# XY gantry with beam optics for CO2 laser cutters

**Who needs it**
- Builders of small flat-bed CO2 laser cutters. They have their own frame, bed, glass laser tube and control cabinet.
- They lose days matching axes, mirrors and a cutting head. They want one kit that carries the beam from the tube to the sheet and moves a single head over it.
- 100 kits a year.

**Performance**
- Field: at least 180 mm left to right and 120 mm front to back.
- Speed 900 mm/s and acceleration 10 m/s² left to right; 400 mm/s and 5 m/s² front to back.
- One full motor step (1.8°) moves the head 0.15 mm or less.
- The head carries 1 kg of the builder's equipment and takes 15 N sideways from hoses.
- A control fault at full speed ends on soft stops, without metal contact.
- Both axes find a home position.

**Fit**
- Stands on a level frame, at most 650 mm wide and 210 mm high. Depth is free, since the tube lies behind.
- Mass at most 12 kg, without the tube.
- Holds a glass tube of 55 to 60 mm diameter, up to 5 kg filled, with a beam up to 8 mm wide.
- The cabinet has two drivers for two-phase stepping motors, 48 V and 4 A a phase. Motors have NEMA 23 faces, so that builders can replace them.
- Air comes at 0.5 bar through a 6 mm hose and must leave with the beam.

**Setting and upkeep**
- Focus moves at least 14 mm by hand.
- Each mirror tilts at least 1° each way about two axes and can be locked.
- Mirrors and lens come out for cleaning and go back without realignment.
- No lead can be plugged into the wrong place.
- Smoke and fine dust are normal.

# The design

## What has to move

I estimate 0.95 kg for the head with its carriage and 4.7 kg for the rest of the moving gantry. With the 1 kg payload, X (left to right) moves 1.95 kg and Y (front to back) 6.65 kg. Both axes are level, so neither needs a brake.

| Choice | Options | Decision |
|---|---|---|
| Drive | Screw; toothed belt | A 10 mm lead screw needs 5,400 rpm for 900 mm/s. A 75 mm-per-turn pulley needs 720. Belt. |
| Y sides | One belt; two motors; two belts on a cross shaft | One belt must drag the far side, 358 mm away, through rollers 57 mm apart. Two motors need a third driver. Cross shaft. |
| X module | Flat; on its side, raised; on its side, low | Flat, the head needs an arm round the carriage's 45 mm half-width. On its side, the carriage faces forward and takes the head directly. |

## The X carriage between the Y modules

On its side, the 90 mm wide X carriage hangs to 82 mm above the frame, while the housings at the ends of the Y modules reach 97. To pass over them the gantry would have to rise at least 15 mm, from 191 to 206 mm overall, which leaves only 4 mm under the height limit for running clearance and tolerances. The field needs 180 mm, so I keep the carriage low and let it run between the Y modules.

A stop bar on its back meets the Y carriages, which leaves 358 − 90 (Y carriage) − 42 (stop bar) − 24 (buffers) = 202 mm. The X module alone would allow 307 mm, so 105 mm of its stroke goes unused. Y has 250 − 106 − 12 = 132 mm.

## Rods, rollers and a hollow profile

All three modules share one section, 44 × 45.5 mm. Two hardened 6 mm rods are rolled into its sides, and four grooved rollers run on their outer sides. Two rollers sit in eccentric bushes that take up play. The belt returns through a closed hollow, 21 × 9 mm, which a cutter cannot reach along 425 mm, so the profile is extruded. A kit uses 0.925 m, about 93 m a year.

A 15 N side pull of the air hose acts 46 mm ahead of the rods and, with the lens at its lowest, 80 mm below the belt. The longer lever gives 15 × 80 / 57 = 21 N at the rollers.

## Two drivers, three long belts

The T5 belts are 16 mm wide and run on 15 teeth, pitch radius 11.94 mm. Direct drive gives 75 / 200 = 0.375 mm a step, and 2:1 gives 0.19. A 3:1 toothed-belt reducer gives 0.125.

| | Y | X |
|---|---|---|
| Moving mass + rotor seen at the belt | 6.65 + 1.35 kg | 1.95 + 2.1 kg |
| Force, with about 20 N friction | 60 N | 60 N |
| Motor holding torque | 1.3 N m | 1.9 N m |
| Holding force, 3T / 11.94 mm | 327 N | 477 N |
| Force allowed, running / peak | 105 / 160 N | 155 / 235 N |
| Motor speed | 960 rpm | 2,160 rpm |
| Motor torque for 60 N | 0.24 N m | 0.24 N m |

At the X peak, seven belt teeth in mesh carry 235 / 7 = 34 N each. Each pulley shaft runs in two sealed 6001 bearings, whose seats are bored in one pass.

The 12 mm cross shaft itself twists little. If the left belt took all 160 N, 1.91 N m over 358 mm would twist it 0.004 rad, or 0.05 mm at the belt, leaving out the couplings. Their stiffness has to be added before the left side's lag is known.

The X reducer points rearward. Pointing outward, its tension screw would make the kit 663 mm wide.

## Mirrors that go back as set

Each mirror plate rocks on a 4 mm ball. Two M5 × 0.5 adjusters stand 17.5 mm from it on square axes, each with an 8 N spring opposite. One turn tilts the plate 0.5 / 17.5 = 29 mrad. One adjuster rests in a vee and the other on a flat, which locates the plate again. The cap lifts off over the locked adjusters while the body stays bolted.

The mirror ring is 22 mm clear and 2.5 mm thick, which leaves (22 − 2 × 2.5) × 0.71 = 12 mm for a beam that comes and goes at 45°. The lens tube is 13 mm clear. The beam comes to focus 4.7 mm below the nozzle. At the top of the 2 mm orifice, 7.1 mm above focus, an 8 mm beam has narrowed to 8 × 7.1 / 50.8 = 1.1 mm. Air enters below the lens.

## Stops, home and leads

Y ends on buffers in the pulley housings. X carries four polyurethane buffers that meet the sides of the Y carriages. Its carriage then stands 3 mm from the front housings. I estimate 2.3 mm of squeeze in a full overrun, which is a thin margin. If the test shows more, the stop bar must grow to 46 mm, which gives 5 mm of room and still a 188 mm field.

An inductive switch on each axis senses a steel pin 4 mm before the stop. The four leads end in M12 L-coded, M12 T-coded, M8 four-pin and M8 three-pin plugs, and none fits another's socket. The X leads roll in a U behind the gantry; the motor lead's radius is about 64 mm for a 5 mm cable.

## Pieces for 100 kits a year

| Pieces | Material | Process and what it asks |
|---|---|---|
| Profiles | 6063-T6 | Extruded; ends milled square; lips rolled over the rods |
| Rods | Hardened shaft steel | Cut, ends chamfered |
| Housings, carriages, pedestals, mirror bodies | 6061-T6 | Milled; inside corners take a cutter's radius |
| Belt pulleys | 6061-T6 toothed bar | Sawn, bored, broached |
| Pulley shafts | C45 | Turned; key seats milled |
| Axles, eccentric bushes, mirror post | Stainless 303 | Turned |
| Adjusters and their bushes | Brass C360 | Turned |
| Lens tube, cell, nozzle | 6061-T6 | Turned, fine threads |
| Socket plate, lead bracket, head side plate | 5052-H32 | Laser-cut, flat |
| Housing buffers; tube straps | TPU; silicone | Moulded |

Carriages in steel would add about 3 × 137 cm³ × 5.15 g/cm³ = 2.1 kg and break the mass limit. One milled shape serves as four pedestals and two gantry brackets.

Bought parts include motors, belts, bearings, rollers, couplings, mirrors, lens, switches, connectors, X stop buffers and fasteners.

## Assembly and service

1. Roll in the rods, run on the carriages and set the eccentrics.
2. Fit housings and shafts; thread, clamp and tension the belts; add the reducers.
3. Stand the Y modules on their pedestals and join them by the cross shaft.
4. Fit the head and mirror 2 to the X module, set it on the Y carriages' dowels, bolt it down together with the lead bracket, square it and tighten the couplings.
5. Plug the leads in and clip them.
6. Bolt mirror 1 to the frame and the tube clamps to a shelf 62 mm higher, then align the mirrors in beam order.

The gantry covers the Y eccentrics, so resetting them means lifting it off. The dowels bring it back square.

## Check against the brief

| Target | Verdict |
|---|---|
| Field 180 × 120 mm | Met: 192 × 122 with 5 mm kept off each stop |
| Speed and acceleration | To be tested: X needs 0.24 N m at 2,160 rpm, or 0.30 with the 15 N hose pull; compare the motor's torque curve at 48 V first |
| Step 0.15 mm | Met: 0.125 |
| 1 kg and 15 N at the head | To be tested: the X drive has 155 N for 60 + 15 N, but the head's deflection is not known and must be worked out from rollers to nozzle |
| Soft stops | To be tested: 3 mm of room on X |
| Home position | Met: one switch an axis |
| 650 wide, 210 high | Met: 586 and about 191 mm |
| 12 kg | To be weighed: 10.5 estimated |
| Tube 55 to 60 mm, beam 8 mm | Met: the sizes take 9.5 and 6.2 mm of the clamps' 14 mm lift to reach the beam, 149 mm above the frame; the mirrors pass 12 mm. Filled, 5 kg: met, as all 49 N on one M4 height screw is 6 N/mm², against 210 for the softest stainless grade |
| Two drivers, NEMA 23 | Met: two such motors, two-phase, 4 A a phase |
| Air | Connection met; flow to be tested |
| Focus 14 mm | Met: 16; the sheet's top may lie 1 to 17 mm above the frame |
| Mirror tilt 1° | Met: 1.2° each way, with lock nuts |
| Cleaning without realignment | To be tested |
| Plugs | Met: four leads, four different connectors |
| Smoke and dust | To be tested: sealed bearings and felt wipers, but the rods lie open and need covers if dust scores them |

design.py (build123d, millimetres) builds the pieces and their assembly, and ends with product, the parts list, where each made piece names the folder of its shop programs. Its other words: bodies: what moves as one, the first standing still; joins: how the copies of a body hold; joints: a tree, each at 0 in the pose drawn; stops: copies that meet at the end of a range; couples: gears, screws, belts and cables; followers: pushed along until they touch; springs: their two ends; cables: drawn only; order: each copy with the way it comes from, and how far; show: about six seconds of the product at work; part_of: the larger machine; yearly: how many are made in a year; spec: the ratings, loads, sizes and flows of such a product; drives: what moves each axis; tools: tool points with their payload. Part 1 of 3:

FILE: design.py
"""Belt-driven XY gantry with flying optics for a single-head CO2 laser cutter."""
import math

from build123d import *


# ---- Module: x along it, y across, z up from the profile's underside
Y_LENGTH, X_LENGTH = 250, 425
MODULE_W, SHOULDER_Z, PROFILE_H = 44, 33, 45.5
NECK_W, JAW_W, CHANNEL_W, CHANNEL_Z = 32, 37, 25, 35.5
ROD_D, ROD_Y, ROD_Z, ROD_SHORT = 6, 17.5, 41, 1
ROD_GROOVE, ROD_BEAD = 6.3, (0.45, 1)  # as extruded: the open groove, and the height and width of the bead on each lip
FLUTES, FLUTE_PITCH, FLUTE_Z, FLUTE_R, FLUTE_DEPTH = 12, 1.5, 15, 2, 0.1
FOOT_SLOT_Y, FOOT_SLOT_LIP = 16, 2  # for DIN 557 M5 square nuts
SIDE_SLOT_Z, SIDE_SLOT_LIP = 28, 1.5  # for DIN 562 M3 square nuts
PORTS, PORT_DEPTH = [(y, z) for y in (-6, 6) for z in (8.5, 30)], 10  # screw ports
VOIDS = [(0, 17.5, 21, 9), (0, 17.75, 4, 31), (16.25, 16.25, 7.5, 13.5), (12.25, 28, 4.5, 6)]  # y, z, wide, high

# ---- Pulley housing: x outward from the profile's end
HOUSING_L, HOUSING_H, HOUSING_WALL, HOUSING_BEVEL = 51, 52, 8, 0.7
AXIS_X, AXIS_Z = 27.5, 29
POCKET_W, POCKET_H, POCKET_R = 23, 44, 5.5
BELT_SLOT = (22, 5, 11.5)  # wide, high, off the axis
SHAFT_D, BEARING_D, BEARING_W, BEARING_RING_D = 12, 28, 8, 17.1  # ball bearing 6001
BEARING_SEAT, END_PLAY = BEARING_D + 0.01, 0.1  # H7: the belt's pull stands still on the outer rings, so they slide between the covers
COVER_D, COVER_T, COVER_BORE, COVER_ANGLES = 34, 2.5, 17, (90, 202.5, 337.5)
FLANGE_HOLES = [(x, z) for x in (-14.5, 14.5) for z in (-15.5, 15.5)]  # M4, round the axis
CAP_HOLES = [(x, y) for x in (-17.3, 17.3) for y in (-21.5, 21.5)]
CAP_LAND, CAP_EDGE, CAP_CROWN, CAP_BEVEL, CAP_NOTCH, CAP_THREAD = 2, 4.8, 6.5, 3, 4.7, 5.3
GROOVES, GROOVE_PITCH, GROOVE_W, GROOVE_DEPTH, GROOVE_START = 6, 4.3, 2, 1.2, 11
GROOVE_FLOOR = [(24.8, 1.6), (22.3, 3.7), (8, 5.2), (-8, 5.2)]  # down the end cap
SCALLOP = (-9.5, 14, 27, 0.6)  # x, z, diameter, deep
BADGE = (26, 7.5, -1)  # long, wide, off the cap's middle
BUFFER_D, BUFFER_L, BUFFER_STEM, BUFFER_HOLE, BUFFER_Y, BUFFER_Z = 7, 6, (3.5, 5), (3.3, 6), 17.5, 49

# ---- Long belt T5 x 16 and its pulleys
T5_PITCH, T5_TEETH, T5_W, T5_FACE, T5_SEAT = 5, 15, 16, 18, 14
T5_RIM_D, T5_RIM_T, T5_RIM_FLARE, T5_RIM_BOSS = 27, 1.4, (2, 0.4), (17, 2.3)  # the flanges pass through the bearing seats
T5_LAND, T5_BACK, T5_TOOTH = 0.41, 0.59, (2.5, 1.5, 1.2)  # tooth: root, tip, height
T5_BAR = (T5_TEETH, T5_PITCH, T5_LAND, (2.96, 1.75, 1.3, 0.4))  # gaps to DIN 7721 form SE: mouth, floor, depth, rounding
T5_R = T5_TEETH * T5_PITCH / (2 * math.pi)
T5_END_GAP = 2 * T5_PITCH  # between the belt's ends, which tensioning draws together
KEY_W, KEY_L, KEY_SEAT, KEYWAY_TOP = 4, 10, 3.5, 7.8  # DIN 6885 A
LOW_KEY_W, LOW_KEY_H, LOW_KEY_L, LOW_KEY_SEAT, LOW_KEYWAY_TOP = 5, 3, 14, 5.1, 8.2  # DIN 6885-3

# ---- Carriage
CARRIAGE_L, CARRIAGE_W, CARRIAGE_LOW, CARRIAGE_TOP, CARRIAGE_R = 106, 90, 35, 60, 4
TUNNEL_W, TUNNEL_Z, BAND_W, BAND_DEPTH, CARRIAGE_BEVEL = 42.5, 46.5, 41, 0.6, 0.8
BAND_LINES, LINE_W, LINE_DEPTH = (11.5, 14, 16.5), 1, 0.3
TABLE_X, TABLE_Y = (13, 44), 37.5  # eight M5 holes
DOWEL_D, DOWEL_L, DOWEL_OUT, DOWEL_Y = 4, 10, 3, 35  # the gantry lifts off for the Y eccentrics, and comes back square on these
ROLLER_X, ROLLER_Y, ROLLER_D, ROLLER_W, ROLLER_POCKET = 28.5, 30, 22, 8, 24.5
AXLE_D, AXLE_HEAD, AXLE_SOCKET, AXLE_END, ROLLER_HUB = 6, (9, 2), (3, 2.5), 22.5, 12.2
ROLLER_SEAT, ROLLER_BOSS = ROD_Z + ROLLER_W / 2, 11  # a boss in each pocket bears on the inner ring alone
ECCENTRIC, BUSH_D, BUSH_HEX, BUSH_SEAT, BUSH_WELL = 0.5, 8, 8, 55.5, 13.5
WIPER_X, WIPER_Y, WIPER_D, WIPER_POCKET, WIPER_H = 46, 24, 8.6, 7.8, 10
FLAG_Y, FLAG_Z, FLAG_D, FLAG_L = -27, 34, 8, 14  # steel pin that the home switch senses
STOP_L, STOP_W, STOP_H, STOP_Y, STOP_SCREW_X, STOP_BUFFER_Z = 42, 10, 27, -39, 7.5, (13.5, 25.5)  # bar on the back of the X carriage
STOP_BUFFER_D, STOP_BUFFER_L, STOP_STUD, STOP_STUD_L, STOP_THREAD = 10, 12, 3, 6, 7.5  # its buffers, their studs and the tapped depth
BLOCK_W, BLOCK_TOP, END_L, END_W, END_LOW = 24, 54, 14, 34, 42.5
END_SCREW_X, END_SCREW_Y, END_SCREW_Z, END_SCREW_WELL = 45, 13.5, 56, 8.5
JACK_Y, JACK_Z, JACK_SEAT, LOCK_Z, LOCK_SEAT, LOCK_DEPTH = 7, 47, 45.5, 50.5, 49, 9
CLAMP_X, CLAMP_L, CLAMP_T, CLAMP_TEETH, CLAMP_SCREW_Y, BLOCK_STEP = 20, 32, 4, 6, 9.6, (3, 49)
TOOTH_X = CLAMP_X + T5_PITCH / 2
BELT_LAND_Z, BELT_BACK_Z = AXIS_Z + T5_R - T5_LAND, AXIS_Z + T5_R + T5_BACK

# ---- Pedestal, which is also the gantry bracket: x from its upright face
FOOT_L, FOOT_W, FOOT_T, FOOT_BLEND, PEDESTAL_H, PEDESTAL_W, PEDESTAL_TOP_W = 67, 84, 5.5, 3, 45, 53, 70
PEDESTAL_WALL, PEDESTAL_ROOM, PEDESTAL_WEB = 5, 45, (41, 14, 33)  # web: inner face, from z, to z
FOOT_HOLE_X, TOP_HOLE_Y, SLOPE = (5.5, 5.5 + sum(TABLE_X)), 31, ((64, 5.5), (44, 37))
PEDESTAL_WINDOW = (21, 26, 24, 14)  # x, z, wide, high
SLOT_LINES = (MODULE_W / 2 - FOOT_SLOT_Y, MODULE_W / 2 + FOOT_SLOT_Y)

# ---- Reducer, 3:1: z out of the housing's side, x toward the motor
HTD_PITCH, WHEEL_TEETH, PINION_TEETH, HTD_TEETH, HTD_W, CENTRES = 3, 54, 18, 78, 12, 60.55  # belt 234-3M
HTD_LAND, HTD_BACK, HTD_TOOTH = 0.38, 0.8, (1.7, 1, 1.15)
WHEEL_BAR, PINION_BAR = ((teeth, HTD_PITCH, HTD_LAND, (2.1, 1.4, 1.2, 0.7)) for teeth in (WHEEL_TEETH, PINION_TEETH))
PLATE_W, PLATE_T, PLATE_END, PLATE_STEP, PLATE_EYE = 57, 9, 91.5, 30, (36, 46)
SLIDE_T, SLIDE_SCREW, SLIDE_PLAY, LUG = 5, 24, 1.5, (93.5, 4, 16, 10.5)  # lug: at x, thick, wide, high
TENSION_Z, WHEEL_Z, WHEEL_FACE, WHEEL_BOSS = 7, 9.5, 12.5, (18, 16)
WHEEL_HOLES = (6, 8.5, 15.5)  # count, diameter, radius
RIM_D, RIM_SEAT, RIM_PRESS, RIM_T = 54.5, 46, 0.08, 1
PINION_Z, PINION_HUB, PINION_L, PINION_SCREW_Z = 2.5, (14, 7.5), 21, 4.8
GUARD_H, GUARD_T, GUARD_START, GUARD_GAP, GUARD_WALL, GUARD_BEVEL = 17.5, 2, 23, 1.9, 4, 0.5
GUARD_POST, GUARD_SEAT, GUARD_FLUTES = (34, 9.5), 12.5, (31, 39, 47, 55)
GUARD_WINDOW = [(13.5, -3), (23.5, -5.5), (23.5, 5.5), (13.5, 3)]
GUARD_HATCH = [(32.5, -4), (39, -4), (41, -7.5), (50, -7.5), (50, 7.5), (41, 7.5), (39, 4), (32.5, 4)]
MOTOR_W, MOTOR_L, MOTOR_HOLES, MOTOR_PILOT, MOTOR_FRONT, MOTOR_REAR = 56.4, {"Y": 56, "X": 76}, 47.14, 38.1, 5, 11  # NEMA 23
MOTOR_SHAFT, MOTOR_SHAFT_L, MOTOR_FLAT, MOTOR_LEAD = 8, 21, 3.5, 6
COUPLING_D, COUPLING_L, COUPLING_GAP, COUPLING_X = 34, 32, 5, (-133.5, 110.5)
BELT_PLANE = WHEEL_Z + RIM_T + WHEEL_FACE / 2
KEY_Z = MODULE_W / 2 + BELT_PLANE

# ---- Mirror mount: origin on the mirror's face, z out of its back
LEG, LAND, APEX_FLAT = 28, 4, 1
MOUNT_W = LEG * math.sqrt(2)
WINDOW, WINDOW_DEPTH, CELL_BORE, CELL_FLOOR = (18, 24, 6), 19, 31, -3.8
LEG_HOLE, MOUNT_SCREW, MOUNT_SEAT, MOUNT_WELL, POST_OFFSET = 9, 15.5, 0.5, 5.2, 7.5
HOOD_TOP, HOOD_CEILING, HOOD_BADGE_X, HOOD_ROOM, HOOD_SLOT, MOUNT_BEVEL = 17, 14.5, -12, 33, 12.5, 0.5
TAB_W, TAB_R, TAB_Z, TAB_ROOT = 10, 22.4, (5, 13), 1.6
MIRROR_D, MIRROR_T, CELL_D, CELL_FRONT, MIRROR_THREAD, MIRROR_RING, SPANNER_SLOT = 25, 3, 30, -3, 27, (22, 2.5), (2, 0.8)
CELL_NECK = (27.6, 2.5)
ADJUSTER_R, ADJUSTER_D, FINE, SLEEVE_D, SLEEVE_Z = 17.5, 5, 0.5, 7, (8, 20)
NUT_D, NUT_T, KNOB_D, KNOB_Z, KNOB_PIN = 12, 2.5, 11, (24.5, 37), (4, 5.5)
ADJUSTERS, SPRINGS = [(ADJUSTER_R, 0), (0, ADJUSTER_R)], [(-ADJUSTER_R, 0), (0, -ADJUSTER_R)]
TILT, KNOB_TURN = 1.5, 270  # degrees each way: the plate is free so far, and so much of a knob's turn tilts it 1.2
SPRING_D, SPRING_WIRE, SPRING_COILS, SPRING_HOLE, SPRING_Z, SPRING_FREE = 4, 0.5, 6, 4.4, (LAND, 11.5), 11  # 8 N each
BALL_D, BALL_Z, BALL_PRESS, BALL_BOSS, BALL_WELL = 4, 7.5, 0.03, (8, 7), (10, 6.5)  # the pivot; boss and well: diameter, down to z
TIP_R, VEE_DEPTH, VEE_END = 1.5, 1.4, 18  # the adjusters' ball ends, and the vee that one of them lies in
ARM_T, ARM_RELIEF, WASHER = 7, 4, (4.3, 9, 0.8)
ARM_OUTLINE = [(-22, 17.2), (22, 17.2), (22, 27), (42, 45), (42, 56.5), (33, 56.5), (30, 45), (14, 45), (11, 56.5), (2, 56.5), (-22, 32)]
POST_D, POST_L, POST_STUD = 8, 100, (5, 7)
POST_FOOT = [(20, 0), (20, 5), (19, 6), (10, 6), (8, 8), (8, 27), (11.5, 29), (11.5, 47.5), (11, 48)]
POST_FOOT_HOLES, POST_FOOT_ANGLES, POST_SCREW_Z = 15, (0, 120, 240), 39

# ---- Head: origin on the table under the beam
HEAD_REACH, BACK_W, BACK_H, BACK_T, BACK_EAR = 27, 37, 86, 4, 14
BACK_SCREWS = [(a * TABLE_X[0], b * TABLE_Y) for a, b in ((-1, -1), (1, -1), (-1, 1))]  # none at the upper right, where the mirror plate lifts out
CHEEK_T, CHEEK_Y, CHEEK_Z, CHEEK_SCREWS = 3.5, 7, (97, 126), [(12, 102), (12, 121.5)]
BODY_Z, BODY_Y, BODY_CHIN, BODY_KNEE, BODY_BORE, BODY_GROOVES, BODY_BLEND = (83, 135), 19.5, 13.5, 100, 20, (7.5, 9.5), 2
SIDE_T, SIDE_Z, SIDE_SCREW = 3, (126.5, 145), (10, 130.5)
FOCUS_SCREW_Z, FOCUS_RANGE, FOCUS_FLAT = 98, (-15, 1), 8.3  # the flat's upper end catches the screw until it is two turns loose
TUBE_D, TUBE_Z, TUBE_BORE = 28, (66, 82, 128), 13  # stem and bore
TUBE_THREAD, COLLAR_THREAD, TUBE_PITCH = 26, 25, 0.75  # unlike, so that the lens cell fits one way up only
BAND_D, BAND_Z, CELL_Z, LENS_THREAD = 29, 61, (55, 73), 21
LENS_D, LENS_T, LENS_Z, LENS_RING_Z, APERTURE = 20, 2, 66, (62, 64.7), 17  # focus 50.8, 4.7 under the nozzle
COLLAR_D, COLLAR_Z, NOZZLE_THREAD, NOZZLE_TOP, TIP_Z = 30, (41, 52.5), 18, 45, 21
NOZZLE_BORES = [(13, 37), (7, 29), (4, 24)]  # diameter, down to z
AIR_Z, AIR_FLAT = 48.5, 14.2

# ---- Tube clamp, for glass tubes of 55 to 60, which stretch the strap by 9 to 20 per cent
BASE_W, BASE_L, BASE_T, BASE_SLOTS, BASE_SCREW_Y, BASE_SCREW_DEPTH = 25, 55, 4, (16, 42), 10, 10
STAND_T, STAND_L, STAND_TOP, WHEEL_SEAT = 8, 62, 37, 27
STAND_OUTLINE = [(16, BASE_T), (16, 12), (STAND_L / 2, 24), (STAND_L / 2, STAND_TOP), (13, STAND_TOP), (13, WHEEL_SEAT)]
CRADLE_OUTLINE = [(STAND_L / 2, STAND_TOP), (STAND_L / 2, 62), (24, 62), (6, 46)]
PIN_D, PIN_L, PIN_Y, PIN_TOP, LOCK_SCREW_Z, HOOK_Z, HOOK_DEPTH = 5, 30, 21, 45, 32, 56, 6.5
HEIGHT_WHEEL, CRADLE_LIFT = (22, 6, 0.5), 14
STRAP_W, STRAP_T, STRAP_Z, STRAP_SLOT, STRAP_PAD, STRAP_RIBS = 20, 2.8, 67, 11, 93, (6, 11)  # ribs: count, degrees apart

# ---- Home switches and sockets
SWITCH, SWITCH_SCREW = (9, 22, 7), 5  # the screw lies so far behind the sensing face
PANEL_T, PANEL_OUTLINE = 3, [(-20, -10), (-20, -72), (30, -72), (60, -52), (60, 4), (36, 4), (24, -10)]  # from the pulley's axis
SOCKETS = {"M12 L": (12, 4, (0, -60), 0), "M12 T": (12, 4, (48, -8), 90),  # X motor, Y motor: thread, pins, place, the way that the lead leaves
           "M8 4-pin": (8, 4, (13, -39), 0), "M8 3-pin": (8, 3, (-8, -39), 225)}  # X switch, Y switch
SOCKET_HEX, SOCKET_COLLAR, SOCKET_BARREL, SOCKET_FLAT, SOCKET_NUT_T = {12: 15, 8: 11}, 8, 15, 0.6, 2.5
PLUG_NOSE, PLUG_H, PLUG_ARM = 6, {12: 16, 8: 10}, {12: 28, 8: 20}
MOTOR_CABLE, SWITCH_CABLE = 5, 3
CLIP_W, CLIP_T, CLIP_LEGS, CLIP_EYE, CLIP_X = 10, 1.2, 2.6, 8, 45  # nylon P-clips; the eye lies so far from the cable's side
CLIP_POSTS = {MOTOR_CABLE: 20, SWITCH_CABLE: 15}
LEAD_ARM_T, LEAD_ARM_CLIPS = 2, {MOTOR_CABLE: (101, -74.5), SWITCH_CABLE: (101, -66)}  # in the gantry bracket's coordinates
LEAD_ARM_OUTLINE = [(0.5, -43.5), (66, -43.5), (94, -66), (94, -91), (108, -91), (108, -50), (95, -50), (71, -31.5), (0.5, -31.5)]

# ---- Where things stand
SPAN, Y_MIDDLE, PEDESTAL_PITCH, X_MIDDLE = 358, 10, 178, 13.5
Y_CARRIAGE, X_CARRIAGE = 35, -5  # from the middle of their modules
X_SPARE_NUT, SPACER = -207, (3.2, 5, 4)
POST_AT, MIRROR_1_Z, CLAMPS_AT = (-248, 211), 130, [(-60, 259), (61, 259)]  # loose, as delivered
LOOP_Y = 265  # middle of the bend in which the X leads roll
GANTRY_Z = PEDESTAL_H + CARRIAGE_TOP
X_BACK, X_Z = Y_MIDDLE + Y_CARRIAGE - TABLE_X[0] - FOOT_HOLE_X[0], GANTRY_Z + MODULE_W / 2
HEAD_X, BEAM_Y, BEAM_Z = X_MIDDLE + X_CARRIAGE, X_BACK - CARRIAGE_TOP - HEAD_REACH, BODY_Z[1] + LEG / 2
BEAM_X = X_MIDDLE - X_LENGTH / 2 - HOUSING_L - CAP_LAND - ARM_T - LEG / 2
JOURNAL_END = MODULE_W / 2 - COVER_T
SHOULDER = JOURNAL_END - END_PLAY - BEARING_W
LEFT_END, RIGHT_END = SPAN / 2 + COUPLING_X[0] - COUPLING_GAP / 2, SPAN / 2 - COUPLING_X[1] - COUPLING_GAP / 2
X_END = MODULE_W / 2 + WHEEL_Z + WHEEL_BOSS[1]
CROSS_SHAFT_L = COUPLING_X[1] - COUPLING_X[0] - COUPLING_GAP

PITCH = {2.5: 0.45, 3: 0.5, 4: 0.7, 5: 0.8, 6: 1}
CLEAR = {2.5: 2.9, 3: 3.4, 4: 4.5, 5: 5.5}
PRESS, PIN_PRESS, SLIP, EDGE, LEAD_IN, RECESS, M3_WELL = 0.03, 0.03, 0.02, 0.3, 0.4, 0.6, 5.8
SIDES = (-1, 1)
PX, NX, PY, NY, UP, DOWN = (1, 0, 0), (-1, 0, 0), (0, 1, 0), (0, -1, 0), (0, 0, 1), (0, 0, -1)
ON_BASE = (Align.CENTER, Align.CENTER, Align.MIN)
CUT = Mode.SUBTRACT


# ======== Features that many pieces share

def facing(at, way):
    return Plane(origin=at, z_dir=way).location


def block(xs, ys, zs, mode=Mode.ADD):
    with Locations([(sum(xs) / 2, sum(ys) / 2, sum(zs) / 2)]):
        Box(*(abs(b - a) for a, b in (xs, ys, zs)), mode=mode)


def drill(mouths, way, d, depth):
    with Locations(*[facing(at, way) for at in mouths]):
        Cylinder(d / 2, depth, align=ON_BASE, mode=CUT)


def tap(mouths, way, d, depth):
    """Blind tapped holes: the core drill goes two pitches further."""
    drill(mouths, way, d, depth)
    drill(mouths, way, d - PITCH[d], depth + 2 * PITCH[d])


def countersink(mouths, way, d):
    with Locations(*[facing(at, way) for at in mouths]):
        Cone(d / 2, max(d / 2 - 3, 0.5), min(d / 2 - 0.5, 3), align=ON_BASE, mode=CUT)


def outline(points):
    area = sum(a[0] * b[1] - a[1] * b[0] for a, b in zip(points, points[1:] + points[:1]))
    return points if area > 0 else points[::-1]


def both_halves(points):
    return outline(points + [(-u, v) for u, v in reversed(points)])


def section(points):
    """The half section (radius, z) of a turned piece."""
    with BuildSketch(Plane.XZ) as half:
        Polygon(*outline(points), align=None)
    return half.sketch


def ring_section(bore, d, z0, z1, edge=EDGE):
    return section([(bore / 2, z0), (d / 2 - edge, z0), (d / 2, z0 + edge), (d / 2, z1 - edge), (d / 2 - edge, z1), (bore / 2, z1)])


def polar(r, degrees):
    return r * math.cos(math.radians(degrees)), r * math.sin(math.radians(degrees))


def pitch_radius(teeth, pitch):
    return teeth * pitch / (2 * math.pi)


def toothed_bar(teeth, pitch, land, gap):
    """The section of a timing pulley bar; the first gap lies on +x."""
    (mouth, floor, deep, rounding), tip = gap, pitch_radius(teeth, pitch) - land
    with BuildSketch() as one:
        Polygon((tip - deep, -floor / 2), (tip, -mouth / 2), (tip + 1, 0), (tip, mouth / 2), (tip - deep, floor / 2), align=None)
        fillet(one.vertices().group_by(Axis.X)[0], rounding)
    with BuildSketch() as bar:
        Circle(tip)
        with PolarLocations(0, teeth):
            add(one.sketch, mode=CUT)
    return bar.sketch


def belt_point(r1, r2, centres, s, out):
    """The point that lies s along a belt's pitch line from the far side of pulley 1, and so far outside it."""
    lean = math.asin((r1 - r2) / centres)
    wrap1, run, wrap2 = r1 * (math.pi / 2 + lean), centres * math.cos(lean), r2 * (math.pi / 2 - lean)
    half = wrap1 + run + wrap2
    s = (s + half) % (2 * half) - half
    side, s = math.copysign(1, s), abs(s)
    if s < wrap1:
        return -(r1 + out) * math.cos(s / r1), side * (r1 + out) * math.sin(s / r1)
    if s < wrap1 + run:
        return (r1 + out) * math.sin(lean) + (s - wrap1) * math.cos(lean), side * ((r1 + out) * math.cos(lean) - (s - wrap1) * math.sin(lean))
    return centres + (r2 + out) * math.cos((half - s) / r2), side * (r2 + out) * math.sin((half - s) / r2)


def belt_loop(r1, r2, centres):
    """The area inside a band round two circles."""
    lean = math.degrees(math.asin((r1 - r2) / centres))
    (x1, y1), (x2, y2) = polar(r1, 90 - lean), polar(r2, 90 - lean)
    with BuildSketch() as loop:
        with BuildLine():
            ThreePointArc((x1, y1), (-r1, 0), (x1, -y1))
            Line((x1, -y1), (centres + x2, -y2))
            ThreePointArc((centres + x2, -y2), (centres + r2, 0), (centres + x2, y2))
            Line((centres + x2, y2), (x1, y1))
        make_face()
    return loop.sketch


# ======== Module

def profile_section(rolled=True):
    """The rods are laid into open grooves; then the beads are rolled flat, which closes both lips round each rod."""
    side = MODULE_W / 2
    with BuildSketch() as shape:
        Polygon(*both_halves([(side, 0), (side, SHOULDER_Z), (NECK_W / 2, SHOULDER_Z), (NECK_W / 2, CHANNEL_Z), (JAW_W / 2, CHANNEL_Z + 1),
                              (JAW_W / 2, PROFILE_H), (CHANNEL_W / 2, PROFILE_H), (CHANNEL_W / 2, CHANNEL_Z)]), align=None)
        slots = [(FOOT_SLOT_Y, 1, 5.4, 4), (FOOT_SLOT_Y, FOOT_SLOT_LIP + 3, 8.4, 6), (side, SIDE_SLOT_Z, 5, 3.4), (side - SIDE_SLOT_LIP - 2.2, SIDE_SLOT_Z, 4.4, 5.9)]
        for y, z, wide, high in slots + VOIDS:
            with Locations(*{(y, z), (-y, z)}):
                Rectangle(wide, high, mode=CUT)
        fillet(shape.vertices(), 0.4)
        with Locations((0, FLUTE_Z)), GridLocations(MODULE_W + 2 * (FLUTE_R - FLUTE_DEPTH), FLUTE_PITCH, 2, FLUTES):
            Circle(FLUTE_R, mode=CUT)
        if rolled:
            with Locations((ROD_Y, ROD_Z), (-ROD_Y, ROD_Z)):
                Circle(ROD_D / 2, mode=CUT)
        else:
            with Locations(*[(s * JAW_W / 2, ROD_Z) for s in SIDES]):
                Rectangle(2 * ROD_BEAD[0], ROD_GROOVE + 2 * ROD_BEAD[1])
            with Locations(*[(s * (ROD_Y + ROD_D / 2), ROD_Z) for s in SIDES]):
                SlotOverall(2 * ROD_D, ROD_GROOVE, mode=CUT)
    return shape.sketch


def make_profile(length, rolled=True):
    with BuildPart() as profile:
        extrude(Plane.YZ.offset(-length / 2) * profile_section(rolled), amount=length)
        for s in SIDES:
            tap([(s * length / 2, y, z) for y, z in PORTS], (-s, 0, 0), 4, PORT_DEPTH)
    return profile.part


def make_y_profile():
    return make_profile(Y_LENGTH)


def make_x_profile():
    return make_profile(X_LENGTH)


def make_rod(length):
    with BuildPart() as rod:
        revolve(ring_section(0, ROD_D, -length / 2, length / 2, LEAD_IN), Axis.Z)
    return rod.part


def make_y_rod():
    return make_rod(Y_LENGTH - ROD_SHORT)


def make_x_rod():
    return make_rod(X_LENGTH - ROD_SHORT)


def make_pulley_housing():
    side = MODULE_W / 2
    with BuildPart() as housing:
        block((0, HOUSING_L), (-side, side), (0, HOUSING_H))
        chamfer(housing.edges().filter_by(Axis.X), HOUSING_BEVEL)
        with BuildSketch(Plane.YZ.offset(HOUSING_WALL)):  # pulley room
            with Locations((0, PORTS[0][1] - POCKET_R + POCKET_H / 2)):
                RectangleRounded(POCKET_W, POCKET_H, POCKET_R)
        extrude(amount=HOUSING_L, mode=CUT)
        with BuildSketch(Plane.YZ):  # ways for both runs of the belt
            with Locations(*[(0, AXIS_Z + s * BELT_SLOT[2]) for s in SIDES]):
                SlotOverall(*BELT_SLOT[:2])
        extrude(amount=HOUSING_WALL, mode=CUT)
        with BuildSketch(Plane.XY.offset(HOUSING_H)):  # ribs
            with Locations((HOUSING_L, 0)), GridLocations(0, GROOVE_PITCH, 1, GROOVES):
                SlotOverall(2 * (HOUSING_L - GROOVE_START), GROOVE_W)
        extrude(amount=-GROOVE_DEPTH, mode=CUT)
        drill([(AXIS_X, -side, AXIS_Z)], PY, BEARING_SEAT, MODULE_W)  # both seats in one
        for s in SIDES:
            inward, face = (0, -s, 0), s * side
            drill([(AXIS_X, face, AXIS_Z)], inward, COVER_D, COVER_T)
            countersink([(AXIS_X, s * JOURNAL_END, AXIS_Z)], inward, BEARING_D + 2 * LEAD_IN)
            screws = [(AXIS_X + x, face, AXIS_Z + z) for x, z in (polar(COVER_D / 2, a) for a in COVER_ANGLES)]
            tap(screws, inward, 3, 9)
            countersink(screws, inward, 6.72)
            drill([(AXIS_X + x, face, AXIS_Z + z) for x, z in FLANGE_HOLES], inward, 4, side)
            with BuildSketch(Plane.XZ.offset(-face)):  # run-out of the side slot
                with Locations((0, SIDE_SLOT_Z)):
                    SlotOverall(12, 4.5)
            extrude(amount=COVER_T, both=True, mode=CUT)
            drill([(SCALLOP[0], face, SCALLOP[1])], inward, *SCALLOP[2:])
        drill([(0, y, z) for y, z in PORTS], PX, CLEAR[4], HOUSING_WALL)
        drill([(0, s * BUFFER_Y, BUFFER_Z) for s in SIDES], PX, *BUFFER_HOLE)
        tap([(HOUSING_L, x, HOUSING_H / 2 + y) for x, y in CAP_HOLES], NX, 4, CAP_THREAD)
    return housing.part


def make_end_cap():
    top = HOUSING_H / 2
    with BuildPart() as cap:
        with BuildSketch(Plane.YZ):  # crowned face
            with BuildLine():
                Polyline((CAP_BEVEL - top, CAP_EDGE), (-top, CAP_LAND), (-top, 0), (top, 0), (top, CAP_LAND), (top - CAP_BEVEL, CAP_EDGE))
                ThreePointArc((top - CAP_BEVEL, CAP_EDGE), (0, CAP_CROWN), (CAP_BEVEL - top, CAP_EDGE))
            make_face()
        extrude(amount=MODULE_W / 2, both=True)
        with BuildSketch() as plan:  # the housing's bevels run on
            Rectangle(MODULE_W, HOUSING_H)
            chamfer(plan.vertices(), HOUSING_BEVEL)
        extrude(amount=2 * CAP_CROWN, mode=Mode.INTERSECT)
        with BuildSketch(Plane.XY.offset(CAP_LAND)):  # seats of the corner screws
            with Locations(*[(x + math.copysign(CAP_NOTCH, x), y + math.copysign(CAP_NOTCH, y)) for x, y in CAP_HOLES]):
                RectangleRounded(4 * CAP_NOTCH, 4 * CAP_NOTCH, CAP_NOTCH)
        extrude(amount=CAP_CROWN, mode=CUT)
        for k in range(GROOVES):  # the ribs run on over the bevel and down the face
            with BuildSketch(Plane.YZ.offset((k - (GROOVES - 1) / 2) * GROOVE_PITCH)):
                Polygon(*outline([(top + 1, -1), (GROOVE_FLOOR[0][0], -1), *GROOVE_FLOOR, (GROOVE_FLOOR[-1][0], 8), (top + 1, 8)]), align=None)
            extrude(amount=GROOVE_W / 2, both=True, mode=CUT)
        with BuildSketch(Plane.XY.offset(GROOVE_FLOOR[-1][1])):  # badge recess
            with Locations((0, BADGE[2])):
                SlotOverall(*BADGE[:2])
        extrude(amount=CAP_CROWN, mode=CUT)
        drill([(x, y, 0) for x, y in CAP_HOLES], UP, CLEAR[4], CAP_LAND)
    return cap.part


COVER_OUTSIDE = [(COVER_D / 2 - 0.4, 0), (COVER_D / 2 - 0.1, 0.3), (COVER_D / 2 - 0.1, COVER_T - 0.5), (COVER_D / 2 - 0.6, COVER_T)]
COVER_INSIDE = [(COVER_BORE / 2 + 0.5, 0), (COVER_BORE / 2 + 0.5, COVER_T - 1), (COVER_BORE / 2 + 1.5, COVER_T)]


def make_bearing_cover():
    with BuildPart() as cover:
        revolve(section(COVER_OUTSIDE + COVER_INSIDE[::-1]), Axis.Z)
        screws = [(*polar(COVER_D / 2, a), COVER_T) for a in COVER_ANGLES]  # the screws sit on the seam
        drill(screws, DOWN, CLEAR[3], COVER_T)
        countersink(screws, DOWN, 6.72)
    return cover.part


def plain_bore(d, z0, z1):
    return [(d / 2 + LEAD_IN, z0), (d / 2, z0 + LEAD_IN), (d / 2, z1)]


def shaft_bore(d, z0, z1, key_w=0, keyway_top=0):
    revolve(section([(0, z0), *plain_bore(d + SLIP, z0, z1), (0, z1)]), Axis.Z, mode=CUT)
    if key_w:
        block((0, keyway_top), (-key_w / 2, key_w / 2), (z0, z1), CUT)


def make_belt_pulley():
    with BuildPart() as pulley:
        extrude(toothed_bar(*T5_BAR), amount=T5_FACE / 2, both=True)
        shaft_bore(T5_SEAT, -T5_FACE / 2, T5_FACE / 2, LOW_KEY_W, LOW_KEYWAY_TOP)
    return pulley.part


T5_RIM_OUTSIDE = [(T5_RIM_D / 2 - T5_RIM_FLARE[0], 0), (T5_RIM_D / 2, T5_RIM_FLARE[1]), (T5_RIM_D / 2, T5_RIM_T),
                  (T5_RIM_BOSS[0] / 2, T5_RIM_T), (T5_RIM_BOSS[0] / 2, T5_RIM_BOSS[1])]
T5_RIM_INSIDE = plain_bore(T5_SEAT - PRESS, 0, T5_RIM_BOSS[1])


def make_belt_flange():
    """The belt floats 1 each way between two of these, and so stays 1.5 off the profile's walls."""
    with BuildPart() as flange:
        revolve(section(T5_RIM_OUTSIDE + T5_RIM_INSIDE[::-1]), Axis.Z)
    return flange.part


def journal(end):
    """From the middle of the pulley's seat over the bearing's shoulder to one end of a shaft."""
    r, slip, seat = (SHAFT_D + 0.008) / 2, (SHAFT_D - 0.01) / 2, T5_SEAT / 2  # journals k5, drive end g6
    stub = [(r, JOURNAL_END - 0.5)] + ([(slip, JOURNAL_END), (slip, end - 0.5)] if end > JOURNAL_END else [])
    return [(seat, SHOULDER - EDGE), (seat - EDGE / 2, SHOULDER), (r, SHOULDER), *stub, (r - 0.5, end)]


SHORT_END = [(r, -z) for r, z in reversed(journal(JOURNAL_END))]


def make_shaft(end, wheel_key=False):
    with BuildPart() as shaft:
        revolve(section([(0, -JOURNAL_END), *SHORT_END, *journal(end), (0, end)]), Axis.Z)
        with BuildSketch(Plane.YZ.offset(LOW_KEY_SEAT)):
            SlotOverall(LOW_KEY_L, LOW_KEY_W, rotation=90)
        extrude(amount=LOW_KEY_H, mode=CUT)
        if wheel_key:
            with BuildSketch(Plane.YZ.offset(KEY_SEAT)):
                with Locations((0, KEY_Z)):
                    SlotOverall(KEY_L, KEY_W, rotation=90)
            extrude(amount=KEY_W, mode=CUT)
    return shaft.part


def make_return_shaft():
    return make_shaft(JOURNAL_END)


def make_left_drive_shaft():
    return make_shaft(LEFT_END)


def make_right_drive_shaft():
    return make_shaft(RIGHT_END, wheel_key=True)


def make_x_drive_shaft():
    return make_shaft(X_END, wheel_key=True)


def make_buffer():
    with BuildPart() as buffer:
        stem, deep = BUFFER_STEM[0] / 2, BUFFER_STEM[1]
        revolve(section([(0, -deep), (stem - 0.4, -deep), (stem + 0.15, 1.2 - deep), (stem - 0.05, 1.4 - deep), (stem, 0),  # barbed stem
                         (BUFFER_D / 2, 0), (BUFFER_D / 2 - 0.15, BUFFER_L), (0, BUFFER_L)]), Axis.Z)
        fillet(buffer.edges().filter_by(GeomType.CIRCLE).sort_by(Axis.Z)[-1], 2)
    return buffer.part


def make_carriage():
    end, corners = CARRIAGE_L / 2, [(a, b) for a in SIDES for b in SIDES]
    with BuildPart() as carriage:
        with BuildSketch(Plane.XY.offset(CARRIAGE_LOW)):
            RectangleRounded(CARRIAGE_L, CARRIAGE_W, CARRIAGE_R)
        extrude(amount=CARRIAGE_TOP - CARRIAGE_LOW)
        chamfer(carriage.edges().group_by(Axis.Z)[-1], CARRIAGE_BEVEL)
        block((-end, end), (-BAND_W / 2, BAND_W / 2), (CARRIAGE_TOP - BAND_DEPTH, CARRIAGE_TOP), CUT)
        with BuildSketch(Plane.XY.offset(CARRIAGE_TOP - BAND_DEPTH)):  # badge recess between fine grooves
            SlotOverall(*BADGE[:2])
            with Locations(*[(0, s * y) for s in SIDES for y in BAND_LINES]):
                Rectangle(CARRIAGE_L, LINE_W)
        extrude(amount=-LINE_DEPTH, mode=CUT)
        with BuildSketch(Plane.XY.offset(CARRIAGE_LOW)):  # tunnel with pockets for rollers and wipers
            Rectangle(CARRIAGE_L, TUNNEL_W)
            with GridLocations(2 * ROLLER_X, 2 * ROLLER_Y, 2, 2):
                Circle(ROLLER_POCKET / 2)
            with GridLocations(2 * WIPER_X, 2 * WIPER_Y, 2, 2):
                Circle(WIPER_POCKET / 2)
        extrude(amount=TUNNEL_Z - CARRIAGE_LOW, mode=CUT)
        with Locations((0, 0, ROLLER_SEAT)), GridLocations(2 * ROLLER_X, 2 * ROLLER_Y, 2, 2):
            Cylinder(ROLLER_BOSS / 2, TUNNEL_Z - ROLLER_SEAT, align=ON_BASE)
        with BuildSketch(Plane.XY.offset(TUNNEL_Z)):  # way for the belt blocks and end blocks
            Rectangle(CARRIAGE_L, BLOCK_W + 0.2)
            with GridLocations(CARRIAGE_L, 0, 2, 1):
                RectangleRounded(2 * END_L, END_W + 0.2, 3.5)
        extrude(amount=BLOCK_TOP - TUNNEL_Z, mode=CUT)
        tap([(a * x, b * TABLE_Y, CARRIAGE_TOP) for x in TABLE_X for a, b in corners], DOWN, 5, 12)
        drill([(a * ROLLER_X, -ROLLER_Y, CARRIAGE_TOP) for a in SIDES], DOWN, 5, CARRIAGE_TOP - ROLLER_SEAT)
        drill([(0, s * DOWEL_Y, CARRIAGE_TOP) for s in SIDES], DOWN, DOWEL_D - PIN_PRESS, DOWEL_L - DOWEL_OUT + 1)
        drill([(0, STOP_Y, CARRIAGE_LOW)], UP, DOWEL_D - PIN_PRESS, DOWEL_L - DOWEL_OUT + 1)
        tap([(s * STOP_SCREW_X, STOP_Y, CARRIAGE_LOW) for s in SIDES], UP, 4, 9.5)
        drill([(0, FLAG_Y, FLAG_Z)], UP, FLAG_D - PIN_PRESS, FLAG_L + 1)
        bushes = [(a * (ROLLER_X + ECCENTRIC), ROLLER_Y, BUSH_SEAT) for a in SIDES]
        drill(bushes, UP, BUSH_WELL, CARRIAGE_TOP - BUSH_SEAT)
        drill(bushes, DOWN, BUSH_D, BUSH_SEAT - ROLLER_SEAT)  # H7
        countersink(bushes, DOWN, BUSH_D + 2 * LEAD_IN)
        screws = [(a * END_SCREW_X, b * END_SCREW_Y, END_SCREW_Z) for a, b in corners]
        drill(screws, UP, END_SCREW_WELL, CARRIAGE_TOP - END_SCREW_Z)
        drill(screws, DOWN, CLEAR[4], END_SCREW_Z - BLOCK_TOP)
    return carriage.part


def make_stop_bar():
    low = CARRIAGE_LOW - STOP_H
    with BuildPart() as bar:
        block((-STOP_L / 2, STOP_L / 2), (-STOP_W / 2, STOP_W / 2), (low, CARRIAGE_LOW))
        drill([(s * STOP_SCREW_X, 0, low) for s in SIDES], UP, CLEAR[4], STOP_H)
        drill([(0, 0, CARRIAGE_LOW)], DOWN, DOWEL_D + SLIP, DOWEL_OUT + 1)
        countersink([(0, 0, CARRIAGE_LOW)], DOWN, DOWEL_D + 2 * LEAD_IN)
        for s in SIDES:
            tap([(s * STOP_L / 2, 0, z) for z in STOP_BUFFER_Z], (-s, 0, 0), STOP_STUD, STOP_THREAD)
    return bar.part


AXLE_JOURNAL = ROLLER_W - 1.5
AXLE_OUTSIDE = [(AXLE_HEAD[0] / 2 - 0.3, -AXLE_HEAD[1]), (AXLE_HEAD[0] / 2, 0.3 - AXLE_HEAD[1]), (AXLE_HEAD[0] / 2, 0), (AXLE_D / 2 - 0.01, 0),
                (AXLE_D / 2 - 0.01, AXLE_JOURNAL - 0.5), (2.5, AXLE_JOURNAL), (2.5, AXLE_END - 0.6), (1.9, AXLE_END)]


def make_roller_axle():
    with BuildPart() as axle:
        revolve(section([(0, -AXLE_HEAD[1]), *AXLE_OUTSIDE, (0, AXLE_END)]), Axis.Z)
        with BuildSketch(Plane.XY.offset(-AXLE_HEAD[1])):  # for a 3 mm key
            RegularPolygon(AXLE_SOCKET[0] / 2, 6, major_radius=False)
        extrude(amount=AXLE_SOCKET[1], mode=CUT)
        drill([(0, 0, -AXLE_HEAD[1])], UP, AXLE_SOCKET[0] - 0.05, AXLE_SOCKET[1] + 1)
    return axle.part


BUSH_L, BUSH_COLLAR, BUSH_TOP = BUSH_SEAT - ROLLER_SEAT - 0.5, 1, 4
BUSH_OUTSIDE = [(BUSH_D / 2 - 0.4, -BUSH_L), (BUSH_D / 2 - 0.02, 0.4 - BUSH_L), (BUSH_D / 2 - 0.02, 0), (5.3, 0), (5.3, BUSH_TOP)]


def make_eccentric_bush():
    with BuildPart() as bush:
        revolve(section([(0, -BUSH_L), *BUSH_OUTSIDE, (0, BUSH_TOP)]), Axis.Z)
        with BuildSketch(Plane.XY.offset(BUSH_COLLAR)):
            Circle(BUSH_WELL / 2)
            RegularPolygon(BUSH_HEX / 2, 6, major_radius=False, mode=CUT)
        extrude(amount=BUSH_TOP, mode=CUT)
        drill([(ECCENTRIC, 0, BUSH_TOP)], DOWN, 5, BUSH_TOP + BUSH_L)
    return bush.part


def make_wiper():
    with BuildPart() as wiper:
        Cylinder(WIPER_D / 2, WIPER_H, align=ON_BASE)
    return wiper.part


def make_end_block():
    end = CARRIAGE_L / 2
    with BuildPart() as part:
        block((end - END_L, end), (-END_W / 2, END_W / 2), (TUNNEL_Z, BLOCK_TOP))
        fillet(part.edges().filter_by(Axis.Z).group_by(Axis.X)[0], 4)
        block((end - END_L, end), (-BLOCK_W / 2, BLOCK_W / 2), (END_LOW, TUNNEL_Z))
        drill([(END_SCREW_X, s * END_SCREW_Y, TUNNEL_Z) for s in SIDES], DOWN, 7, TUNNEL_Z - END_LOW)  # room for the tap
        drill([(END_SCREW_X, s * END_SCREW_Y, BLOCK_TOP) for s in SIDES], DOWN, 4, BLOCK_TOP - TUNNEL_Z)
        drill([(end, 0, LOCK_Z)], NX, CLEAR[3], END_L)
        drill([(end, s * JACK_Y, JACK_Z) for s in SIDES], NX, 3, END_L)
        drill([(LOCK_SEAT, 0, LOCK_Z)] + [(JACK_SEAT, s * JACK_Y, JACK_Z) for s in SIDES], PX, M3_WELL, END_L)
    return part.part


def make_belt_block():
    with BuildPart() as part:
        block((-CLAMP_L / 2, CLAMP_L / 2), (-BLOCK_W / 2, BLOCK_W / 2), (BELT_BACK_Z, BLOCK_TOP - 0.1))
        chamfer(part.edges().filter_by(Axis.Z).group_by(Axis.X)[0], 1)
        block((-CLAMP_L, BLOCK_STEP[0]), (-BLOCK_W, BLOCK_W), (BLOCK_STEP[1], BLOCK_TOP), CUT)
        drill([(0, s * CLAMP_SCREW_Y, BELT_BACK_Z) for s in SIDES], UP, CLEAR[2.5], 10)
        tap([(CLAMP_L / 2, 0, LOCK_Z)], NX, 3, LOCK_DEPTH)
    return part.part


def make_belt_clamp():
    with BuildPart() as clamp:
        block((-CLAMP_L / 2, CLAMP_L / 2), (-BLOCK_W / 2, BLOCK_W / 2), (-CLAMP_T, 0))
        with BuildSketch():  # grooves for the belt's teeth
            with GridLocations(T5_PITCH, 0, CLAMP_TEETH, 1):
                SlotOverall(T5_W + 1.5, 2.7, rotation=90)
        extrude(amount=-T5_TOOTH[2], mode=CUT)
        drill([(0, s * CLAMP_SCREW_Y, 0) for s in SIDES], DOWN, 2.5, CLAMP_T)
    return clamp.part


def make_pedestal():
    with BuildPart() as pedestal:
        with BuildSketch():
            with Locations((FOOT_L / 2, 0)):
                RectangleRounded(FOOT_L, FOOT_W, 4)
        extrude(amount=FOOT_T)
        with BuildSketch(Plane.XZ) as cheeks:  # cheeks with their windows
            Polygon((0, 0), (FOOT_L, 0), (FOOT_L, FOOT_T), *SLOPE, (MODULE_W, PEDESTAL_H), (0, PEDESTAL_H), align=None)
            fillet([v for v in cheeks.vertices() if (v.X, v.Y) in SLOPE], 4.2)  # round roots
            with Locations(PEDESTAL_WINDOW[:2]):
                RectangleRounded(*PEDESTAL_WINDOW[2:], 3.5, mode=CUT)
        extrude(amount=PEDESTAL_W / 2 + FOOT_BLEND, both=True)
        with BuildSketch(Plane.YZ):  # the cheeks blend into the foot
            with Locations((0, FOOT_T + PEDESTAL_H / 2)), GridLocations(PEDESTAL_W + FOOT_W, 0, 2, 1):
                RectangleRounded(FOOT_W, PEDESTAL_H, FOOT_BLEND)
        extrude(amount=FOOT_L, mode=CUT)
        with BuildSketch(Plane.XY.offset(PEDESTAL_H)):
            with Locations((MODULE_W / 2, 0)):
                RectangleRounded(MODULE_W, PEDESTAL_TOP_W, 4)
        extrude(amount=-PEDESTAL_WALL)
        with BuildSketch():  # hollow from top to bottom
            with Locations(((PEDESTAL_WALL + PEDESTAL_WEB[0]) / 2, 0)):
                RectangleRounded(PEDESTAL_WEB[0] - PEDESTAL_WALL, PEDESTAL_ROOM, 7.5)
        extrude(amount=PEDESTAL_H, mode=CUT)
        for z, way in ((PEDESTAL_WEB[1], -1), (PEDESTAL_WEB[2], 1)):  # open under and over the sloping web, for the driver
            with BuildSketch(Plane.XY.offset(z)):
                with Locations((PEDESTAL_WALL + FOOT_L / 2, 0)):
                    RectangleRounded(FOOT_L, PEDESTAL_ROOM, 2.2)
            extrude(amount=way * PEDESTAL_H, mode=CUT)
        drill([(0, s * FOOT_SLOT_Y, z) for s in SIDES for z in SLOT_LINES], PX, CLEAR[5], PEDESTAL_WALL)
        drill([(x, s * TOP_HOLE_Y, 0) for s in SIDES for x in SLOT_LINES], UP, CLEAR[5], PEDESTAL_H)  # the driver passes through the foot
        drill([(FOOT_HOLE_X[1], s * TABLE_Y, 0) for s in SIDES], UP, CLEAR[5], FOOT_T)
        drill([(FOOT_HOLE_X[0] + TABLE_X[0], s * DOWEL_Y, 0) for s in SIDES], UP, DOWEL_D + SLIP, DOWEL_OUT + 0.6)
        with BuildSketch():
            for s in SIDES:
                SlotCenterPoint(((FOOT_HOLE_X[0] + SLOT_LINES[0]) / 2, s * (TABLE_Y + TOP_HOLE_Y) / 2), (FOOT_HOLE_X[0], s * TABLE_Y), CLEAR[5] + 0.1)
        extrude(amount=FOOT_T, mode=CUT)
    return pedestal.part


# ======== Reducer and cross shaft

WHEEL_R, PINION_R = pitch_radius(WHEEL_TEETH, HTD_PITCH), pitch_radius(PINION_TEETH, HTD_PITCH)
MOTOR_CORNERS = [(a * MOTOR_HOLES / 2, b * MOTOR_HOLES / 2) for a in SIDES for b in SIDES]


def make_reducer_plate():
    with BuildSketch() as eye:
        Circle(PLATE_EYE[1] / 2)
        Rectangle(PLATE_EYE[0], PLATE_W, mode=Mode.INTERSECT)
        fillet(eye.vertices(), 6)
    with BuildPart() as plate:
        with BuildSketch() as plan:
            Rectangle(PLATE_END, PLATE_W, align=(Align.MIN, Align.CENTER))
            fillet(plan.vertices().group_by(Axis.X)[-1], 3)
            Circle(PLATE_W / 2)
            Circle(SHAFT_D / 2 + 2, mode=CUT)
            with Locations((CENTRES, 0)):
                add(eye.sketch, mode=CUT)
                with GridLocations(2 * SLIDE_SCREW, 0, 2, 1):
                    SlotCenterToCenter(2 * SLIDE_PLAY, CLEAR[4], mode=CUT)
        extrude(amount=PLATE_T)
        block((PLATE_STEP, PLATE_END), (-PLATE_W, PLATE_W), (0, SLIDE_T), CUT)
        screws = [(z, x, PLATE_T) for x, z in FLANGE_HOLES]
        drill(screws + [(CENTRES + x, y, PLATE_T) for x, y in MOTOR_CORNERS], DOWN, CLEAR[4], PLATE_T)
        countersink(screws, DOWN, 8.96)
        drill([(GUARD_POST[0], s * GUARD_POST[1], PLATE_T) for s in SIDES], DOWN, 3, PLATE_T)
    return plate.part


def make_motor_slide():
    at, thick, wide, high = LUG
    with BuildPart() as slide:
        with BuildSketch():
            with Locations(((CENTRES - PLATE_W / 2 + PLATE_END) / 2, 0)):
                RectangleRounded(PLATE_END - CENTRES + PLATE_W / 2, PLATE_W, 3)
        extrude(amount=SLIDE_T)
        block((PLATE_END, at), (-wide / 2, wide / 2), (0, SLIDE_T))
        block((at, at + thick), (-wide / 2, wide / 2), (0, high))
        drill([(CENTRES, 0, 0)], UP, MOTOR_PILOT + 0.1, SLIDE_T)  # NEMA 23 face
        countersink([(CENTRES, 0, 0)], UP, MOTOR_PILOT + 0.1 + 2 * LEAD_IN)
        drill([(CENTRES + x, y, 0) for x, y in MOTOR_CORNERS + [(s * SLIDE_SCREW, 0) for s in SIDES]], UP, 4, SLIDE_T)
        drill([(at, 0, TENSION_Z)], PX, 3, thick)
    return slide.part


def make_belt_guard():
    inner, outer, ceiling = GUARD_GAP, GUARD_GAP + GUARD_WALL, GUARD_H - GUARD_T
    posts = [(GUARD_POST[0], s * GUARD_POST[1]) for s in SIDES]
    with BuildPart() as guard:
        extrude(belt_loop(WHEEL_R + outer, PINION_R + outer, CENTRES), amount=GUARD_H, dir=UP)
        block((-PLATE_W, GUARD_START), (-PLATE_W, PLATE_W), (0, GUARD_H), CUT)
        extrude(belt_loop(WHEEL_R + inner, PINION_R + inner, CENTRES), amount=ceiling, dir=UP, mode=CUT)
        extrude(Pos(0, 0, ceiling) * belt_loop(PLATE_W / 2, PINION_R + inner, CENTRES), amount=GUARD_T, dir=UP)
        notches = [edge for edge in guard.edges().filter_by(Axis.Z) if abs(edge.center().X - GUARD_START) < 0.01 and edge.center().Z > ceiling]
        fillet(notches, 2.1)
        with Locations(*posts):
            Cylinder(3.7, ceiling, align=ON_BASE)
        lean = math.asin((WHEEL_R - PINION_R) / CENTRES)
        with BuildSketch():  # flutes down both walls
            with Locations(*[(x, s * (WHEEL_R + outer - x * math.sin(lean)) / math.cos(lean)) for x in GUARD_FLUTES for s in SIDES]):
                Circle(2.3)
        extrude(amount=GUARD_H, mode=CUT)
        chamfer(guard.edges().group_by(Axis.Z)[-1], GUARD_BEVEL)
        with BuildSketch(Plane.XY.offset(ceiling)) as windows:
            with PolarLocations(0, 8):
                Polygon(*GUARD_WINDOW, align=None)
            Polygon(*GUARD_HATCH, align=None)  # over the slide's inner screw
            fillet(windows.vertices(), 2.1)
            Circle(WHEEL_BOSS[0] / 2 + 1)
            with Locations((CENTRES, 0)):
                Circle(5.5)
        extrude(amount=GUARD_T, mode=CUT)
        drill([(*at, GUARD_SEAT) for at in posts], DOWN, CLEAR[3], GUARD_SEAT)
        drill([(*at, GUARD_SEAT) for at in posts], UP, M3_WELL, GUARD_H)
    return guard.part

WHEEL_TOP = 2 * RIM_T + WHEEL_FACE


def make_reduction_pulley():
    count, d, radius = WHEEL_HOLES
    with BuildPart() as wheel:
        extrude(Pos(0, 0, RIM_T) * toothed_bar(*WHEEL_BAR), amount=WHEEL_FACE)
        Cylinder((RIM_SEAT + RIM_PRESS) / 2, WHEEL_TOP, align=ON_BASE)
        Cylinder(WHEEL_BOSS[0] / 2, WHEEL_BOSS[1], align=ON_BASE)
        shaft_bore(SHAFT_D, 0, WHEEL_BOSS[1], KEY_W, KEYWAY_TOP)
        drill([(*polar(radius, (k + 0.5) * 360 / count), 0) for k in range(count)], UP, d, WHEEL_TOP)
        drill([(0, 0, WHEEL_TOP / 2)], PX, 3, WHEEL_R)  # set screw on the key
        drill([(radius, 0, WHEEL_TOP / 2)], PX, CLEAR[3], WHEEL_R)
    return wheel.part


def make_pulley_flange():
    with BuildPart() as flange:
        Cylinder(RIM_D / 2, RIM_T, align=ON_BASE)
        drill([(0, 0, 0)], UP, RIM_SEAT, RIM_T)
    return flange.part


def make_motor_pulley():
    with BuildPart() as pinion:
        extrude(Pos(0, 0, PINION_HUB[1]) * toothed_bar(*PINION_BAR), amount=PINION_L - PINION_HUB[1])
        Cylinder(PINION_HUB[0] / 2, PINION_HUB[1], align=ON_BASE)
        shaft_bore(MOTOR_SHAFT, 0, PINION_L)
        for way in (PX, PY):
            drill([(0, 0, PINION_SCREW_Z)], way, 3, PINION_R)
    return pinion.part


def make_cross_shaft():
    with BuildPart() as shaft:
        revolve(ring_section(0, SHAFT_D, 0, CROSS_SHAFT_L, 0.5), Axis.Z)
    return shaft.part


PANEL_CLIPS = {cable: (CLIP_X, SOCKETS[code][2][1]) for cable, code in ((MOTOR_CABLE, "M12 L"), (SWITCH_CABLE, "M8 4-pin"))}


def clip_eye(cable):
    return cable / 2 + CLIP_EYE


def flatted(d):
    """The section of a socket's barrel."""
    with BuildSketch() as shape:
        Circle(d / 2)
        with Locations((d - SOCKET_FLAT, 0)):
            Rectangle(d, d, mode=CUT)
    return shape.sketch


def make_socket_plate():
    holes = {d: flatted(d + 0.3) for d in SOCKET_HEX}
    with BuildPart() as plate:
        with BuildSketch() as plan:
            Polygon(*PANEL_OUTLINE, align=None)
            fillet(plan.vertices(), 3)
        extrude(amount=PANEL_T)
        drill([(x, z, 0) for x, z in FLANGE_HOLES if z < 0], UP, CLEAR[4], PANEL_T)
        with BuildSketch():  # a flat in each hole clocks its socket
            for d, _, at, way in SOCKETS.values():
                with Locations(Pos(*at) * Rot(0, 0, way)):
                    add(holes[d])
        extrude(amount=PANEL_T, mode=CUT)
        drill([(x, y + clip_eye(cable), 0) for cable, (x, y) in PANEL_CLIPS.items()], UP, CLEAR[4], PANEL_T)
    return plate.part


def make_lead_bracket():
    with BuildPart() as bracket:
        with BuildSketch() as plan:
            Polygon(*LEAD_ARM_OUTLINE, align=None)
            fillet(plan.vertices(), 3)
        extrude(amount=LEAD_ARM_T)
        drill([(x, -TABLE_Y, 0) for x in FOOT_HOLE_X], UP, CLEAR[5], LEAD_ARM_T)
        drill([(x, y + s * clip_eye(cable), 0) for s, (cable, (x, y)) in zip(SIDES, LEAD_ARM_CLIPS.items())], UP, CLEAR[4], LEAD_ARM_T)
    return bracket.part


# ======== Mirror mounts

MOUNT_CORNERS = [(a * MOUNT_SCREW, b * MOUNT_SCREW) for a in SIDES for b in SIDES]


def leg_plane(s):
    """One of the two faces that the beam passes; its x points to the apex."""
    out = Vector(s, 0, -1).normalized()
    return Plane(origin=out * LEG / 2, x_dir=(-s, 0, -1), z_dir=out)


def make_mirror_body():
    half = MOUNT_W / 2
    with BuildPart() as body:
        with BuildSketch(Plane.XZ):
            Polygon(*both_halves([(APEX_FLAT, APEX_FLAT - half), (half, 0), (half, LAND)]), align=None)
        extrude(amount=half, both=True)
        chamfer(body.faces().filter_by(Axis.Y).edges(), MOUNT_BEVEL)
        drill([(0, 0, CELL_FLOOR)], UP, CELL_BORE, LAND - CELL_FLOOR)
        with BuildSketch(Plane.XY.offset(LAND)):  # a vee on both sides, so that one adjuster finds it however the cap is turned
            SlotCenterToCenter(2 * VEE_END, 2 * VEE_DEPTH)
        extrude(amount=0.05 - VEE_DEPTH, taper=45, mode=CUT)
        for s in SIDES:
            with BuildSketch(leg_plane(s)):
                RectangleRounded(*WINDOW)
            extrude(amount=-WINDOW_DEPTH, mode=CUT)
            tap([leg_plane(s).from_local_coords((LEG_HOLE, k * MOUNT_SCREW, 0)) for k in SIDES], -leg_plane(s).z_dir, 3, 6)
        drill([(0, -half, -POST_OFFSET)], PY, POST_STUD[0], half)
        drill([(*at, MOUNT_SEAT) for at in MOUNT_CORNERS], UP, CLEAR[2.5], LAND - MOUNT_SEAT)
        drill([(*at, MOUNT_SEAT) for at in MOUNT_CORNERS], DOWN, MOUNT_WELL, half)
    return body.part


def make_mirror_cap():
    with BuildPart() as cap:
        with BuildSketch(Plane.XY.offset(LAND)):
            RectangleRounded(MOUNT_W, MOUNT_W, 2)
            with PolarLocations(ADJUSTER_R + HOOD_SLOT / 2, 2, angular_range=180):  # it lifts off over both adjusters and their lock nuts, which stay set
                SlotCenterToCenter(HOOD_SLOT, HOOD_SLOT, mode=CUT)
        extrude(amount=HOOD_TOP - LAND)
        chamfer(cap.edges().group_by(Axis.Z)[-1], MOUNT_BEVEL)
        with BuildSketch(Plane.XY.offset(LAND)):  # room for the mirror plate and its tabs
            Circle(HOOD_ROOM / 2)
            Rectangle(MOUNT_W, HOOD_SLOT)
            Rectangle(HOOD_SLOT, MOUNT_W)
        extrude(amount=HOOD_CEILING - LAND, mode=CUT)
        with Locations((0, 0, BALL_BOSS[1])):
            Cylinder(BALL_BOSS[0] / 2, HOOD_CEILING - BALL_BOSS[1], align=ON_BASE)
        drill([(0, 0, BALL_Z + BALL_D / 2)], DOWN, BALL_D - BALL_PRESS, BALL_D)  # H7
        with BuildSketch(Plane.XY.offset(HOOD_TOP)):  # badge recess
            with Locations((HOOD_BADGE_X, 0)):
                SlotOverall(24, 7.5, rotation=90)
        extrude(amount=-RECESS, mode=CUT)
        tap([(*at, LAND) for at in MOUNT_CORNERS], UP, 2.5, 6.5)
    return cap.part


CELL_INSIDE = [(MIRROR_THREAD / 2, CELL_FRONT), (MIRROR_THREAD / 2, 1.5), (MIRROR_D / 2 + 0.1, 1.5), (MIRROR_D / 2 + 0.1, MIRROR_T), (10, MIRROR_T), (10, MIRROR_T + 0.5)]


def make_mirror_plate():
    with BuildPart() as plate:
        revolve(section([(0, TAB_Z[1]), (CELL_D / 2, TAB_Z[1]), (CELL_D / 2, CELL_FRONT), *CELL_INSIDE, (0, CELL_INSIDE[-1][1])]), Axis.Z)
        revolve(ring_section(CELL_NECK[0], 2 * CELL_D, TAB_Z[0] - CELL_NECK[1], TAB_Z[0]), Axis.Z, mode=CUT)  # the reamer runs out here
        with BuildSketch(Plane.XY.offset(TAB_Z[0])) as tabs:
            RectangleRounded(2 * TAB_R, TAB_W, 1)
            RectangleRounded(TAB_W, 2 * TAB_R, 1)
            Circle(CELL_D / 2)
            fillet(tabs.vertices().sort_by_distance((0, 0, 0))[:8], TAB_ROOT)
        extrude(amount=TAB_Z[1] - TAB_Z[0])
        drill([(*at, TAB_Z[0]) for at in ADJUSTERS], UP, SLEEVE_D, TAB_W)  # H7
        drill([(*at, TAB_Z[0]) for at in SPRINGS], UP, SPRING_HOLE, SPRING_Z[1] - TAB_Z[0])
        drill([(0, 0, BALL_WELL[1])], UP, BALL_WELL[0], TAB_W)
        seat = BALL_WELL[1] - BALL_Z + BALL_D / math.sqrt(2)
        with Locations(facing((0, 0, BALL_WELL[1]), DOWN)):  # the ball's seat, 90 degrees
            Cone(seat, 0, seat, align=ON_BASE, mode=CUT)
    return plate.part


def make_screw_ring(d, bore, thick):
    with BuildPart() as ring:
        revolve(ring_section(bore, d, 0, thick), Axis.Z)
        block((-d, d), (-SPANNER_SLOT[0] / 2, SPANNER_SLOT[0] / 2), (thick - SPANNER_SLOT[1], thick), CUT)
    return ring.part


def make_mirror_ring():
    return make_screw_ring(MIRROR_THREAD, *MIRROR_RING)
